Subject: Left-hand ball screw for our new router

Hello,

We build small CNC routers. On the next one, two slides on the same bed open and close together. Both motors get the same step signal, and one slide already has a right-hand ball screw that moves it 5 mm a turn. We need its left-hand partner: a ball screw with a flanged nut, also 5 mm a turn. We expect to buy 3,000 a year and would like to pay no more than €85 each.

The axis is horizontal and the slide runs on its own rails. The nut has to push 2 kN either way and travel at up to 10 m/min, with at least 330 mm of usable stroke. The motor can spare 2 N m at full thrust. We want 250 km of travel at that thrust. Lost motion may be 0.06 mm at most, and the lead may be out by 0.1 mm over any 300 mm. The motor reverses often, so please keep screw and nut together under 1.5 kg.

The bed and slide are already tooled, so these are fixed:
- 427 mm between the two bearing shoulders.
- Motor end: a size 15 fixed support. Its bearings need a 15 h6 seat and are clamped by an M15 x 1 lock nut, whose thread ends 40 mm from the shoulder. Beyond that comes a clamping coupling on 12 h7 x 20, without a key.
- Far end: a 6002 bearing held by a 15 mm DIN 471 circlip.
- Slide: a 36 H7 housing bore and a DIN 69051 form B flange, 58 mm round and 44 mm over the flats, with six M6 screws on a 47 mm circle.

We fit bellows, but some chips and coolant mist get past them. Our service people must be able to regrease the nut through a standard M6 nipple without taking it off the slide.

Regards,
Purchasing and machine design

## Design

**What the axis asks of the screw**

- Speed: 10 m/min at 5 mm a turn is 2,000 rpm.
- Torque: 2,000 N x 5 mm / (2π x 0.9) = 1.8 N m, taking 90% efficiency. The motor spares 2 N m, so about 0.2 N m is left for seals and other drag.
- Life: 250 km at 5 mm a turn is 50 million turns at 2 kN.
- The axis is horizontal, so the screw need not hold a load by itself.

**Fitting a track between fixed neighbours**

1. **The shaft is 20 mm in diameter.** The bearings fix 15 mm journals.
   - With the same groove, a 16 mm shaft has a root of 13.4 mm. The groove would cut through the bearing shoulder.
   - A 25 mm shaft weighs about 1.6 kg over the 427 mm before its groove is cut and about 1.5 kg after. That uses up the mass limit without a nut.

2. **The balls are 3.175 mm on a 20.6 mm ball circle.** The groove is about 3.2 mm wide at the crest, which leaves 1.8 mm of land in each 5 mm lead before the edges are rounded.
   - Each groove is a gothic arch with 1.72 mm flanks, 0.54 of the ball's diameter, so a ball touches at about 45° and carries thrust either way.
   - The edges have a 0.4 mm radius, because the balls climb over them on the way back.

3. **One nut with play, without preload.** A preloaded pair of these 43 mm nuts leaves 427 − 86 − 10 = 331 mm of stroke with no spacer between them. It also doubles the nut's cost and spends the spare torque on drag. The brief allows 0.06 mm of lost motion, so a single nut is set to 0.03 mm by choosing the balls' size group. That covers the play, but not the give under full thrust.

4. **Three circuits.** I estimate a dynamic rating of 8.5 kN for three. Life is then (8.5 / 2)³ x 10⁶ turns x 5 mm = 384 km. Two circuits would rate about 6 kN and give 135 km, which is too little.

**Bringing the balls back inside a 36 mm barrel**

5. **Each circuit returns through a deflector in the nut's wall.** An outside return tube does not fit. The nut's groove reaches a radius of 11.9 mm; 2 mm of wall and a 4.5 mm tube make 18.4 mm, and the housing is at 18.

6. **The ball rises 1.6 mm and crosses one crest.** Its centre reaches a radius of 11.9 mm and its underside 10.31 mm, so it clears the 10 mm crest by 0.31 mm. The channel's radius is 1.75 mm, 0.16 mm more than the ball's. Ramps drilled in the nut, 3.5 mm in diameter, join the channel to the groove.

7. **21 balls go in each circuit.** The path is about 68 mm long and 21 balls fill 66.7 mm. A 22nd would need 69.9 mm. About 50 of the 63 balls carry load at a time, or 40 N of thrust each at 2 kN.

8. **The deflectors stand 120° and one and a third leads apart.** The unloaded arcs then balance round the nut. The three 10.5 mm windows take 13.3 + 10.5 = 23.8 mm of length. In one line they would need 31.5 mm before any wall between them.

**Keeping chips out on 0.2 N m**

9. **The wipers do not rub.** Each has a 20.5 mm bore and a helical rib in the shaft's groove, both running about 0.2 mm clear. A rubbing seal would draw on the small torque reserve. The nut's groove is placed so that one wiper suits both ends.

10. **Wipers and deflectors are acetal.** Nylon takes up water from the coolant mist. Growth of 1% on a 27.8 mm wiper is 0.28 mm, and its seat leaves 0.2 mm.

11. **Grease enters through the flange's rim.** The M6 port lies level with the floor of the wiper's seat. Its 2.5 mm passage therefore slants 12° to reach the groove instead of the seat. A flush plug closes the port until the nipple is fitted.

**Hard tracks without a thread grinder**

Our shop has neither thread rolls nor a thread grinder, and 3,000 screws a year at €85 will not pay for them. Both tracks must therefore need no quench after they are cut.

12. **The shaft starts as straight bar, induction hardened 2 mm deep.** The groove is 1.3 mm deep and stays in the hard layer. The 15 mm journals lie 2.5 mm down, in the soft core, where they can be threaded. The shoulders' 1.4 mm chamfers reach just past the groove's root. Each bearing therefore meets an unbroken ring from 15 to 17.2 mm. At the fixed end this ring carries the thrust at 2,000 N / 56 mm² = 36 MPa, or about 50 MPa if the bearing's corner radius takes 0.3 mm off its inner edge. The lock nut's clamping force comes on top; it must still be worked out from the tightening torque and the sum checked against the soft core's yield strength.

13. **The nut is 31CrMoV9, cut to size and then nitrided.** Carburising would need a quench, and the groove would have to be ground afterwards.

**Making**

- Screw shaft: ends hard-turned, seats ground, groove chased with CBN behind a travelling steady, then stoned and polished. This asks for centre holes, grinding reliefs and one groove section throughout.
- Ball nut: turned from bar, groove chased, flats milled, and cross holes drilled in a jig located from the groove. After nitriding, the barrel and flange face are ground. This asks for a through bore and a relief at the flange.
- Deflector, 9,000 a year: injection moulded, with the channel open and drafted 4°.
- Wiper, 6,000 a year: injection moulded, with a rib of less than one turn so that two halves can part along its crest.
- Bought: 3.175 mm balls in size groups 0.002 mm apart, two M3 x 4 dog point set screws and one M6 x 6 plug.

**Assembly**

1. Wash nut and shaft, measure both tracks over balls and choose the size group.
2. Bring each deflector into the bore and press it outward until its wings seat in the idle groove.
3. Grease the track and lay 21 balls in each circuit, held by a loading tube. Leave the groove between circuits empty.
4. Fit a wiper at each end and run in its set screw with thread lock.
5. Screw the shaft in, floating end first, pushing the tube out.
6. Run the full length and feel for tight spots.
7. Grease through the port and plug it.

**Check against the brief**

- Left hand, 5 mm a turn: met.
- Stroke of 330 mm: met. It is 384 mm from shoulder to shoulder and 374 mm when stopped one lead short at each end.
- Thrust of 2 kN for 250 km: to be tested. The 384 km rests on a rating for ground, carburised tracks, and ours are chased and nitrided.
- 10 m/min: to be tested. Diameter times speed is 20 x 2,000 = 40,000, against about 50,000, or 2,500 rpm, for this kind of return.
- 2 N m: to be tested; 1.8 N m calculated.
- Lost motion of 0.06 mm: missed when full thrust reverses. The play is set to 0.03 mm, and the allowed variation in both ball circles and the size groups brings it to about 0.05 mm at the worst place. The give of balls and shaft under thrust comes on top. With the nut at the far end, the shaft alone stretches or shortens by 2,000 N x 400 mm / (238 mm² x 210,000 MPa) = 0.016 mm, so a reversal takes 0.05 + 2 x 0.016 = 0.08 mm. Before release, larger balls and more even tracks must bring the play down to 0.01 mm at the worst place, within the €85, unless the buyer confirms that the 0.06 mm is meant for play alone. With that play a reversal takes 0.01 + 2 x 0.016 = 0.042 mm, which leaves 0.018 mm for the balls' give, still to be measured. The model does not yet have the larger balls or the more even tracks.
- Lead within 0.1 mm over 300 mm: toleranced to 0.05 mm, to be measured.
- Mass under 1.5 kg: met, about 1.3 kg.
- Bearings, coupling, housing and flange: met. The shoulders are 427 mm apart. The motor end has a 15 h6 seat, M15 x 1 ending 40 mm from the shoulder, and 12 h7 x 20. The far end has a 15 h6 seat with a 14.3 mm circlip groove 9 mm from the shoulder, the 6002's width. The barrel is 36 g6, and the flange 58 mm round and 44 mm over the flats, with six 6.6 mm holes on a 47 mm circle.
- Regreasing on the slide: met, once a nipple replaces the plug.
- Chips and mist: to be tested. Gap wipers push chips away but do not seal out fine dust, so the bellows stay necessary.
- €85: not costed. Bar, machining, moulds and bought parts must be priced before release. The single nut, moulded small parts, hardened bar and the lack of thread grinding serve it.

Weak spots that stay open:
- Chasing leaves ridges of up to 0.012 mm on the shaft's track. Life depends on how well they are stoned off, so the process must first be shown to reach the toleranced Ra of 0.4 µm.
- Nothing stops the nut at the groove's end, and if it runs off the shaft it spills its balls. The machine needs limit switches, which the buyer has yet to confirm.
- At a lead angle of 4.4° the screw runs back under load, so it would need a brake on an upright axis.

design.py (build123d, millimetres) builds the pieces and their assembly, and ends with product, the parts list, where each made piece names the folder of its shop programs. Its other words: bodies: what moves as one, the first standing still; joins: how the copies of a body hold; joints: a tree, each at 0 in the pose drawn; order: each copy with the way it comes from, and how far; show: about six seconds of the product at work; stands: false if it is held, hung or bolted down; mounted: what a wall, door or bench holds; comes_out: pulls right out; part_of: the larger machine; yearly: how many are made in a year; spec: the ratings, loads, sizes and flows of such a product; lead: screwed in along its way; tolerances: datums, sizes and fits that matter, by piece.

FILE: design.py
"""Left-hand ball screw 20 x 5, 500 long, with a flanged three-circuit nut."""
from math import atan, cos, hypot, pi, radians, sin, sqrt, tan

from build123d import *


# Ball track: 20 x 5 (an ISO 3408 size), left hand, gothic arch with contact at 45 degrees
SCREW_D, LEAD = 20, 5
BALL_D, BALL_CIRCLE = 3.175, 20.6
LEAD_ANGLE = atan(LEAD / (pi * BALL_CIRCLE))
ARCH_R = 1.72  # of a flank, 0.54 ball diameters
AXIAL_PLAY = 0.03  # set at assembly by the balls' size group
ARCH_RISE = (ARCH_R - BALL_D / 2) / sqrt(2)  # a flank's centre, from a loaded ball's
ARCH_SHIFT = ARCH_RISE - AXIAL_PLAY / 4 - BALL_D / sqrt(8) * (1 / cos(LEAD_ANGLE) - 1)
CREST_R = 0.4  # rounds the edges that the balls climb; the flanks bear up to 68 degrees
TRACK_R = BALL_CIRCLE / 2

# Shaft: z = 0 at the floating bearing's shoulder
LENGTH, JOURNAL_D = 500, 15  # h6, for BK15 and BF15 supports
FLOAT_L, BEARING_W = 13, 9  # bearing 6002
RING_D, RING_W = 14.3, 1.2  # circlip DIN 471, 15 x 1
FIXED_L, LOCK_L, LOCK_PITCH = 40, 14, 1  # lock nut thread M15 x 1, with its relief
LOCK_D = JOURNAL_D - 0.05  # its crests, class 6g: the bearings pass over them
LOCK_RELIEF_D, LOCK_RELIEF_W = 13.6, 1.5
DRIVE_D, DRIVE_L = 12, 20  # coupling seat, h7
CENTRE_D, PILOT_D, PILOT_DEPTH = 4.25, 2, 4  # centre holes DIN 332-A 2 x 4.25
SHOULDER_CHAMFER, END_CHAMFER = 1.4, 0.8
RELIEF_W, RELIEF_DEPTH = 1, 0.2  # at ground shoulders
TRACK_L = LENGTH - FLOAT_L - FIXED_L - DRIVE_L
LOCK_END = TRACK_L + FIXED_L
DRIVE_END = LOCK_END + DRIVE_L

# Nut, DIN 69051 form B: z = 0 at the barrel's end, angles from the upper flat (+x)
NUT_L, BARREL_D = 43, 36 - 0.01  # 36 g6, for a housing bore of 36 H7
CHAMFER, SINK = 0.5, 0.3  # on the outer turned edges, and at the mouths of bolt and tapped holes
FLANGE_D, FLANGE_T, FLATS = 58, 10, 44
BOLT_CIRCLE, BOLT_D, BOLT_ANGLES = 47, 6.6, (45, 90, 135, 225, 270, 315)
BORE_D = 2 * BALL_CIRCLE - SCREW_D
SEAT_D, SEAT_DEPTH, SEAT_R = 28, 5, 0.5  # for the wipers
SET_D, SET_L, SET_IN = 3, 4, 3  # set screws M3, and their distance from the nut's ends
PORT_D, PORT_THREAD, PORT_ANGLE = 6, 8, 247.5  # M6 for a DIN 71412 grease nipple
PORT_CORE, PORT_DEPTH = 5, 11
PASSAGE_D, PASSAGE_SLANT = 2.5, 12  # from the port, past the wiper's seat, into the groove
PORT_PLUG_L = 6  # a flush plug shuts the port until a nipple is fitted
PORT_Z = NUT_L - FLANGE_T / 2
BARREL_L = NUT_L - FLANGE_T
SET_HOLES = ((SET_IN, BARREL_D / 2), (NUT_L - SET_IN, FLATS / 2))
GROOVE_Z = (NUT_L + LEAD) / 2  # where the groove passes angle 0, so that both wipers are alike
NUT_AT = 64  # along the shaft

# Deflectors: drawn along x, over the crest at z = 0
CIRCUITS, BALLS = 3, 21  # balls in a circuit
WINDOW_D, FIRST_WINDOW = 10.5, -10
PLUG_TOP = 16.7  # below the barrel's seat
PLUG_D, PLUG_TOP_D, PLUG_TAPER = WINDOW_D - 0.1, WINDOW_D - 0.3, 10  # the taper leads the lands in over the window's edge
LANDS, LAND_W, LAND_D = 6, 1.5, WINDOW_D + 0.1  # raised lands alone make the press fit
PLUG_INNER_R, WING_SPAN = 10.25, 14
CLIMB, CROSSING, LIFT = 32, 22, 1.6  # degrees each way at which a ball starts to rise, and to change grooves; how far it rises
CHANNEL_R, DRAFT = 1.75, 4
RAMP_AT, RAMP_SLANT, RAMP_L = 26, 40, 8  # ramps in the nut carry the channel on into the groove, slanted from the window's axis
WINDOW_ANGLES = [FIRST_WINDOW + i * (360 + 360 / CIRCUITS) for i in range(CIRCUITS)]

# Wipers: z = 0 at the outer face; gap seals, whose bore and rib run about 0.2 clear of the shaft
WIPER_D, WIPER_BORE, WIPER_W = SEAT_D - 0.2, SCREW_D + 0.5, 4.8
RIB_R, RIB_ANGLE = 1.4, 330
WIPER_CHAMFER = 0.3
DOG_D, DOG_L = 2, 1  # the set screw's point, ISO 4028
POCKET_D, POCKET_FLOOR = DOG_D + 0.2, 13.1  # closed all round the point, so that the wiper can neither turn nor come out
WIPER_IN = SEAT_DEPTH - WIPER_W
RIB_Z = (GROOVE_Z - WIPER_IN) % LEAD  # where the rib passes angle 0
RIB_MIDDLE = (RIB_Z - WIPER_W / 2) / LEAD * 360

UP = (Align.CENTER, Align.CENTER, Align.MIN)
DOWN = (Align.CENTER, Align.CENTER, Align.MAX)


def wound(angle, z=0):
    """A place turned by angle along the left-hand helix that passes angle 0 at z."""
    return Location((0, 0, z - LEAD * angle / 360), (0, 0, angle))


def radial(angle, z, r=0):
    """A plane at radius r that faces away from the axis."""
    return Plane(Location((0, 0, z), (0, 0, angle)) * Plane.YZ.offset(r).location)


WINDOWS = [wound(angle, GROOVE_Z + LEAD / 2) for angle in WINDOW_ANGLES]
PASSAGE = radial(PORT_ANGLE, PORT_Z, (FLANGE_D - PORT_DEPTH) / 2).location * Rot(-PASSAGE_SLANT, 0, 0)


def coil(section, angle=360):
    """A section in the XZ plane, swept up the helix."""
    path = Edge.make_helix(LEAD, LEAD * angle / 360, TRACK_R, lefthand=True)
    return Solid.sweep(section.face(), path, is_frenet=True)


def groove_section(side):
    """The gothic arch with rounded edges: side 1 in the shaft, mirrored about the ball circle (-1) in the nut."""
    crest = SCREW_D / 2 + 0.01 - TRACK_R
    with BuildSketch() as arch:
        with Locations((ARCH_RISE, ARCH_SHIFT)):
            Circle(ARCH_R)
        with Locations((ARCH_RISE, -ARCH_SHIFT)):
            Circle(ARCH_R, mode=Mode.INTERSECT)
        with Locations((crest, 0)):
            Rectangle(BALL_D, 0.9 * LEAD, align=(Align.MIN, Align.CENTER))
        fillet(arch.vertices().group_by(Axis.X)[1].sort_by(Axis.Y)[1:3], CREST_R)
    return Plane((TRACK_R, 0, 0), x_dir=(side, 0, 0), z_dir=(0, -side, 0)) * arch.sketch


def u_section(r, legs=2):
    """A half round toward +x on drafted legs."""
    x, y = r * sin(radians(DRAFT)), r * cos(radians(DRAFT))
    foot = (x - legs * y / r, y + legs * x / r)
    with BuildSketch() as u:
        with BuildLine():
            ThreePointArc((x, y), (r, 0), (x, -y))
            Polyline((x, -y), (foot[0], -foot[1]), foot, (x, y))
        make_face()
    return u.sketch


def ball_path(angle):
    """A ball's centre, angle degrees from the middle of its deflector."""
    across = sin(pi / 2 * max(-1, min(1, angle / CROSSING)))
    r = TRACK_R + LIFT * sin(pi / 2 * max(0, min(1, (CLIMB - abs(angle)) / CROSSING))) ** 2
    return Vector(r * cos(radians(angle)), r * sin(radians(angle)), LEAD * (across / 2 - angle / 360))


RAMPS = [window * Rot(mouth, 0, 0) * Pos(ball_path(RAMP_AT)) * radial(-RAMP_SLANT, 0).location for window in WINDOWS for mouth in (0, 180)]


def channel():
    """The S-shaped way over the crest, run out along both grooves."""
    sections = []
    for angle in range(-60, 61, 4):
        ahead = (ball_path(angle + 1) - ball_path(angle - 1)).normalized()
        sections.append((Plane(ball_path(angle), x_dir=Vector(1, 0, 0) - ahead * ahead.X, z_dir=ahead) * u_section(CHANNEL_R)).wire())
    return Solid.make_loft(sections)


def circuit():
    """The centres of one closed row of balls, evenly spaced; those in the deflector come first."""
    fine = [ball_path((a / 20 + 180) % 360 - 180) for a in range(360 * 20 + 1)]
    gap = sum((b - a).length for a, b in zip(fine, fine[1:])) / BALLS - 0.035
    centres = [fine[0]]
    for point in fine:
        if (point - centres[-1]).length >= gap:
            centres.append(point)
    return sorted(centres[:BALLS], key=lambda c: -round(hypot(c.X, c.Y), 2))


def make_shaft():
    journal, crest, neck = JOURNAL_D / 2, SCREW_D / 2, JOURNAL_D / 2 - RELIEF_DEPTH
    grooves = ((RING_D / 2, -BEARING_W - RING_W, RING_W), (neck, -RELIEF_W, RELIEF_W), (neck, TRACK_L, RELIEF_W), (LOCK_RELIEF_D / 2, LOCK_END - LOCK_L, LOCK_RELIEF_W))
    with BuildPart() as shaft:
        with BuildSketch(Plane.YZ) as half:
            for d, z0, z1 in ((JOURNAL_D, -FLOAT_L, LOCK_END - LOCK_L), (SCREW_D, 0, TRACK_L), (LOCK_D, LOCK_END - LOCK_L, LOCK_END), (DRIVE_D, LOCK_END, DRIVE_END)):
                with Locations((0, z0)):
                    Rectangle(d / 2, z1 - z0, align=Align.MIN)
            chamfer([v for v in half.vertices() if v.X == crest], SHOULDER_CHAMFER)
            chamfer([v for v in half.vertices() if (v.X, v.Y) in ((journal, -FLOAT_L), (LOCK_D / 2, LOCK_END), (DRIVE_D / 2, DRIVE_END))], END_CHAMFER)
            for r, z, w in grooves:
                with Locations((r, z)):
                    Rectangle(crest, w, align=Align.MIN, mode=Mode.SUBTRACT)
        revolve(axis=Axis.Z)
        with Locations(Pos(0, 0, DRIVE_END), Location((0, 0, -FLOAT_L), (180, 0, 0))):
            CounterSinkHole(PILOT_D / 2, CENTRE_D / 2, PILOT_DEPTH, counter_sink_angle=60)
        with Locations([(0, 0, (NUT_AT + GROOVE_Z) % LEAD + turn * LEAD) for turn in range(-2, TRACK_L // LEAD + 1)]):
            add(coil(groove_section(1)), mode=Mode.SUBTRACT)  # cut into the hardened bar and polished, not rolled
    return shaft.part


def make_nut():
    with BuildPart() as nut:
        Cylinder(BARREL_D / 2, BARREL_L, align=UP)
        with Locations((0, 0, BARREL_L)):
            Cylinder(FLANGE_D / 2, FLANGE_T, align=UP)
        chamfer([e for e in nut.edges().filter_by(GeomType.CIRCLE) if e.radius > BARREL_D / 2 or e.center().Z < 1], CHAMFER)
        Box(FLATS, 2 * FLANGE_D, NUT_L, align=UP, mode=Mode.INTERSECT)
        with BuildSketch(Plane.XY.offset(BARREL_L)):
            Circle(BARREL_D / 2 + 1)
            Circle(BARREL_D / 2 - RELIEF_DEPTH, mode=Mode.SUBTRACT)
        extrude(amount=-RELIEF_W, mode=Mode.SUBTRACT)
        Cylinder(BORE_D / 2, NUT_L, rotation=(0, 0, 60), align=UP, mode=Mode.SUBTRACT)
        with Locations((0, 0, 0), (0, 0, NUT_L - SEAT_DEPTH)):
            Cylinder(SEAT_D / 2, SEAT_DEPTH, rotation=(0, 0, 60), align=UP, mode=Mode.SUBTRACT)
        fillet([e for e in nut.edges().filter_by(GeomType.CIRCLE) if abs(e.radius - SEAT_D / 2) < 0.01 and 1 < e.center().Z < NUT_L - 1], SEAT_R)
        with Locations([wound(180, GROOVE_Z % LEAD + turn * LEAD) for turn in range(NUT_L // LEAD)]):
            add(coil(groove_section(-1)), mode=Mode.SUBTRACT)  # cut to size, nitrided and polished, not ground
        with Locations([Rot(0, 0, a) * Pos(BOLT_CIRCLE / 2, 0, NUT_L) for a in BOLT_ANGLES]):
            CounterSinkHole(BOLT_D / 2, BOLT_D / 2 + SINK, FLANGE_T, counter_sink_angle=90)
        with Locations([window * Rot(0, 90, 0) for window in WINDOWS]):
            Cylinder(WINDOW_D / 2, BARREL_D / 2 + 1, align=UP, mode=Mode.SUBTRACT)
        with Locations(RAMPS):
            Cylinder(CHANNEL_R, RAMP_L, mode=Mode.SUBTRACT)
        with Locations([radial(0, z, r) for z, r in SET_HOLES]):
            CounterSinkHole(SET_D / 2, SET_D / 2 + SINK, FLANGE_T, counter_sink_angle=90)
        with Locations(radial(PORT_ANGLE, PORT_Z, FLANGE_D / 2)):
            CounterSinkHole(PORT_D / 2, PORT_D / 2 + SINK, PORT_THREAD, counter_sink_angle=90)
            Hole(PORT_CORE / 2, PORT_DEPTH)
        with Locations(radial(PORT_ANGLE, PORT_Z, FLANGE_D / 2 - PORT_DEPTH)):
            Cone(0, PORT_CORE / 2, 0.3 * PORT_CORE, align=DOWN, mode=Mode.SUBTRACT)
        with Locations(PASSAGE):
            Cylinder(PASSAGE_D / 2, BARREL_D / 2, align=DOWN, mode=Mode.SUBTRACT)
    return nut.part


def make_deflector():
    wing = coil(Plane.XZ * Pos(TRACK_R, 0) * u_section(BALL_D / 2), 50).moved(wound(-5, LEAD / 2))
    with BuildPart() as deflector:
        with BuildSketch(Plane.YZ):
            with PolarLocations(PLUG_D / 2, LANDS):
                Rectangle(LAND_W, LAND_W)
            Circle(PLUG_D / 2)
            Circle(LAND_D / 2, mode=Mode.INTERSECT)
        extrude(amount=PLUG_TOP)
        with Locations(Plane.YZ):
            Cone(PLUG_TOP_D / 2 + PLUG_TOP * tan(radians(PLUG_TAPER)), PLUG_TOP_D / 2, PLUG_TOP, align=UP, mode=Mode.INTERSECT)
        add([wing, wing.rotate(Axis.X, 180)])  # they lie in the nut's idle groove
        Box(2 * SCREW_D, WING_SPAN, SCREW_D, mode=Mode.INTERSECT)
        Cylinder(PLUG_INNER_R, SCREW_D, rotation=(0, 0, 180), mode=Mode.SUBTRACT)
        add(channel(), mode=Mode.SUBTRACT)
    return deflector.part


def make_wiper():
    rib = coil(Plane.XZ * Pos(TRACK_R, 0) * Circle(RIB_R), RIB_ANGLE).moved(wound(RIB_MIDDLE + RIB_ANGLE / 2, RIB_Z))
    with BuildPart() as wiper:
        Cylinder(WIPER_D / 2, WIPER_W, align=UP)
        Cylinder(WIPER_BORE / 2, WIPER_W, rotation=(0, 0, RIB_MIDDLE + 180), align=UP, mode=Mode.SUBTRACT)
        add(rib)
        Cylinder(WIPER_D / 2, WIPER_W, align=UP, mode=Mode.INTERSECT)
        chamfer(wiper.faces().sort_by(Axis.Z)[-1].outer_wire().edges(), WIPER_CHAMFER)
        with Locations(radial(0, SET_IN - WIPER_IN, WIPER_D / 2)):
            Hole(POCKET_D / 2, WIPER_D / 2 - POCKET_FLOOR)
    return wiper.part


def make_ball():
    with BuildPart() as ball:
        Sphere(BALL_D / 2)
    return ball.part


def make_set_screw(d=SET_D, length=SET_L, dog=DOG_L):
    """ISO 4028 with a dog point, ISO 4026 without."""
    with BuildPart() as screw:
        Cylinder(d / 2, length - dog, align=DOWN)
        chamfer(screw.edges().sort_by(Axis.Z)[0], 0.11 * d)
        if dog:
            Cylinder(DOG_D / 2, length, align=DOWN)
        with BuildSketch():
            RegularPolygon(d / 4, 6, major_radius=False)
        extrude(amount=-0.39 * length, mode=Mode.SUBTRACT)
    return screw.part


# The screw lies along y, on the flange's lower flat
AXIS_Z = FLATS / 2
SHAFT = Plane((0, 0, AXIS_Z), x_dir=(0, 0, 1), z_dir=(0, 1, 0)).location
NUT = SHAFT * Pos(0, 0, NUT_AT)
NUT_ENDS = [NUT, NUT * Location((0, 0, NUT_L), (180, 0, 0))]
PORT = NUT * radial(PORT_ANGLE, PORT_Z, FLANGE_D / 2 - SINK).location
DEFLECTORS = [NUT * window for window in WINDOWS]
BALL_PLACES = [place * Pos(centre) for place in DEFLECTORS for centre in circuit()]

if __name__ == "__main__":
    deflector, wiper, ball, set_screw = make_deflector(), make_wiper(), make_ball(), make_set_screw()
    assembly = Compound(children=[
        SHAFT * make_shaft(),  # Screw shaft-1
        NUT * make_nut(),  # Ball nut-1
        *[place * deflector for place in DEFLECTORS],  # Deflector
        *[place * ball for place in BALL_PLACES],  # Ball
        *[end * Pos(0, 0, WIPER_IN) * wiper for end in NUT_ENDS],  # Wiper
        *[end * radial(0, SET_IN, POCKET_FLOOR + SET_L).location * set_screw for end in NUT_ENDS],  # Set screw, thread lock
        PORT * make_set_screw(PORT_D, PORT_PLUG_L, dog=0),  # Port plug, thread lock-1
    ])


def through_bore(copy, outward):
    """A piece comes along the nut's bore and is pushed outward to its place."""
    step = Vector(outward.X, 0, outward.Z).normalized() * -TRACK_R
    return {"put": [copy], "path": [list(step), [0, NUT_L, 0]]}


AXIS = Vector(0, 0, AXIS_Z)
BACK, FORTH = NUT_AT, TRACK_L - NUT_AT - NUT_L  # until the nut is flush with a shoulder
DEGREES = 360 / LEAD
THRUST = 2000
TORQUE = round(THRUST * LEAD / (2000 * pi * 0.9), 1)  # N m, at 90% efficiency
SET_SCREWS, PORT_PLUG = ["Set screw, thread lock-1", "Set screw, thread lock-2"], "Port plug, thread lock-1"
IN_NUT = ["Ball nut-1", "Wiper-1", "Wiper-2", *SET_SCREWS, PORT_PLUG, *[f"Deflector-{i + 1}" for i in range(CIRCUITS)], *[f"Ball-{i + 1}" for i in range(CIRCUITS * BALLS)]]
BARREL, FLANGE_FACE = [0, -BARREL_D / 2, SET_IN], [0, BARREL_D / 2 + 1, BARREL_L]
TRACK = {"ball_circle": [-0.015, 0.015], "varies_in_a_piece": 0.008, "arch_radius": [-0.02, 0.02], "ra": 0.4}  # measured over balls

product = {
    "name": "Left-hand ball screw 20 x 5 with flanged nut",
    "yearly": 3000,
    "part_of": "CNC machine axis",
    "stands": False,
    "pieces": {
        "Screw shaft": {"folder": "screw_shaft", "material": "hardened shaft steel", "finish": "polished steel"},  # Cf53, induction hardened and straightened as bar
        "Ball nut": {"folder": "ball_nut", "material": "nitriding steel 31CrMoV9", "finish": "ground steel"},
        "Deflector": {"folder": "deflector", "material": "acetal (POM)", "finish": "#14256e plastic"},
        "Wiper": {"folder": "wiper", "material": "acetal (POM)", "finish": "white plastic"},
        "Ball": {"bought": f"BALL {BALL_D}"},  # 100Cr6, ISO 3290 G10, in size groups 0.002 apart to 0.02 each way; one group in a nut
        "Set screw, thread lock": {"bought": f"dog point set screw ISO 4028 M{SET_D}x{SET_L}", "material": "steel", "finish": "blackened steel",
                                   "threads": [{"male": True, "d": SET_D, "pitch": 0.5, "from": [0, 0, 0], "to": [0, 0, DOG_L - SET_L]}]},
        "Port plug, thread lock": {"bought": f"ISO4026 M{PORT_D}x{PORT_PLUG_L}", "finish": "blackened steel"},
    },
    "mounted": ["Screw shaft-1"],  # it turns in the machine's bearings, and the nut's flange is bolted to the slide
    "bodies": {"shaft": ["Screw shaft-1"], "nut": IN_NUT},  # the balls roll round their circuits, and are not fast in the nut
    "joins": [[f"Deflector-{i + 1}", "Ball nut-1", "press"] for i in range(CIRCUITS)],
    # No stop and no self-locking: the nut runs back under load, and run off the groove it spills its balls.
    "joints": [{"name": "feed", "type": "screw", "on": "shaft", "moves": "nut", "at": list(AXIS), "axis": [0, 1, 0], "pitch": -LEAD, "range": [-FORTH * DEGREES, BACK * DEGREES], "comes_out": True}],
    "order": [
        {"put": ["Ball nut-1"]},
        *[through_bore(f"Deflector-{i + 1}", (place * Pos(1, 0, 0)).position - AXIS) for i, place in enumerate(DEFLECTORS)],  # pressed home by a wedge mandrel
        *[through_bore(f"Ball-{i + 1}", place.position - AXIS) for i, place in enumerate(BALL_PLACES)],  # grease and a loading tube, neither drawn, hold them until the shaft is in
        {"put": ["Wiper-1"], "from": [0, -1, 0], "travel": 10},
        {"put": ["Wiper-2"], "from": [0, 1, 0], "travel": 10},
        {"put": SET_SCREWS, "from": [0, 0, 1], "travel": 15},
        {"put": ["Screw shaft-1"], "from": [0, 1, 0], "travel": NUT_AT + NUT_L + FLOAT_L + LEAD, "lead": -LEAD, "at": list(AXIS)},
        {"put": [PORT_PLUG], "from": list(Plane(PORT).z_dir), "travel": 15},  # after greasing
    ],
    "spec": {
        "size": [FLANGE_D, LENGTH, FLATS], "grams": 1300, "rpm": 2500,
        "mates": [["Ball nut-1", "ball nut 20"], ["Ball nut-1", "M6"], ["Screw shaft-1", "screw end 15"], ["Screw shaft-1", "shaft seat 6002", [0, 0, AXIS_Z], [0, -1, 0]]],
        "work": [{"drive": "feed", "by": "motor", "out": "feed", "travel": (BACK + FORTH) * DEGREES, "newtons": round(THRUST * LEAD / (2 * pi)), "rated": 1000 * TORQUE}],
        "loads": [{"on": "Ball nut-1", "newtons": THRUST, "way": [0, 1, 0], "at": [0, NUT_AT + BARREL_L, AXIS_Z]}, {"joint": "feed", "newton_metres": TORQUE}],
    },
    "tolerances": {
        "Ball nut": {"general": "ISO 2768-mK", "datums": [FLANGE_FACE, BARREL],
                     "track": {**TRACK, "lead_error": 0.005, "over": NUT_L, "run_out": 0.02},
                     "features": [
                         {"at": BARREL, "size": "h6", "ra": 0.8},  # h6 on the drawn barrel is 36 g6
                         {"at": FLANGE_FACE, "place": 0.01, "ra": 0.8},
                         {"at": [BORE_D / 2, 0, GROOVE_Z - 1.5 * LEAD], "size": "H7", "position": 0.02},
                         *[{"at": list((window * Pos(SEAT_D / 2, 0, WINDOW_D / 2)).position), "size": "H8", "position": 0.05} for window in WINDOWS]]},  # from the groove
        "Deflector": {"features": [{"at": [SEAT_D / 2, LAND_D / 2, 0], "size": [-0.05, 0.05]}]},
        "Screw shaft": {"general": "ISO 2768-mK", "datums": [[JOURNAL_D / 2 + 0.5, 0, TRACK_L], [JOURNAL_D / 2, 0, TRACK_L + 10]],
                        "track": {**TRACK, "lead_error": 0.05, "over": 300, "run_out": 0.06},
                        "features": [
                            *[{"at": [d / 2, 0, z], "size": size, "position": 0.02, "ra": 0.8} for d, z, size in (
                                (JOURNAL_D, TRACK_L + 10, "h6"), (JOURNAL_D, -BEARING_W / 2, "h6"), (DRIVE_D, LOCK_END + DRIVE_L / 2, "h7"))],
                            {"at": [SCREW_D / 2, 0, NUT_AT + GROOVE_Z + LEAD / 2], "size": "h8", "position": 0.06},
                            {"at": [LOCK_D / 2, 0, LOCK_END - LOCK_L / 2], "size": [-0.15, 0.02]},
                            {"at": [RING_D / 2, 0, -BEARING_W - RING_W / 2], "size": "h11"},
                            {"at": [(RING_D + JOURNAL_D) / 4, 0, -BEARING_W - RING_W], "place": 0.05},
                            {"at": [JOURNAL_D / 2 + 0.5, 0, 0], "place": 0.05}]},
    },
    "show": [{"move": {"feed": -200 * DEGREES}, "seconds": 3.5, "steady": True}, {"move": {"feed": 0}, "seconds": 2.5, "steady": True}],
}
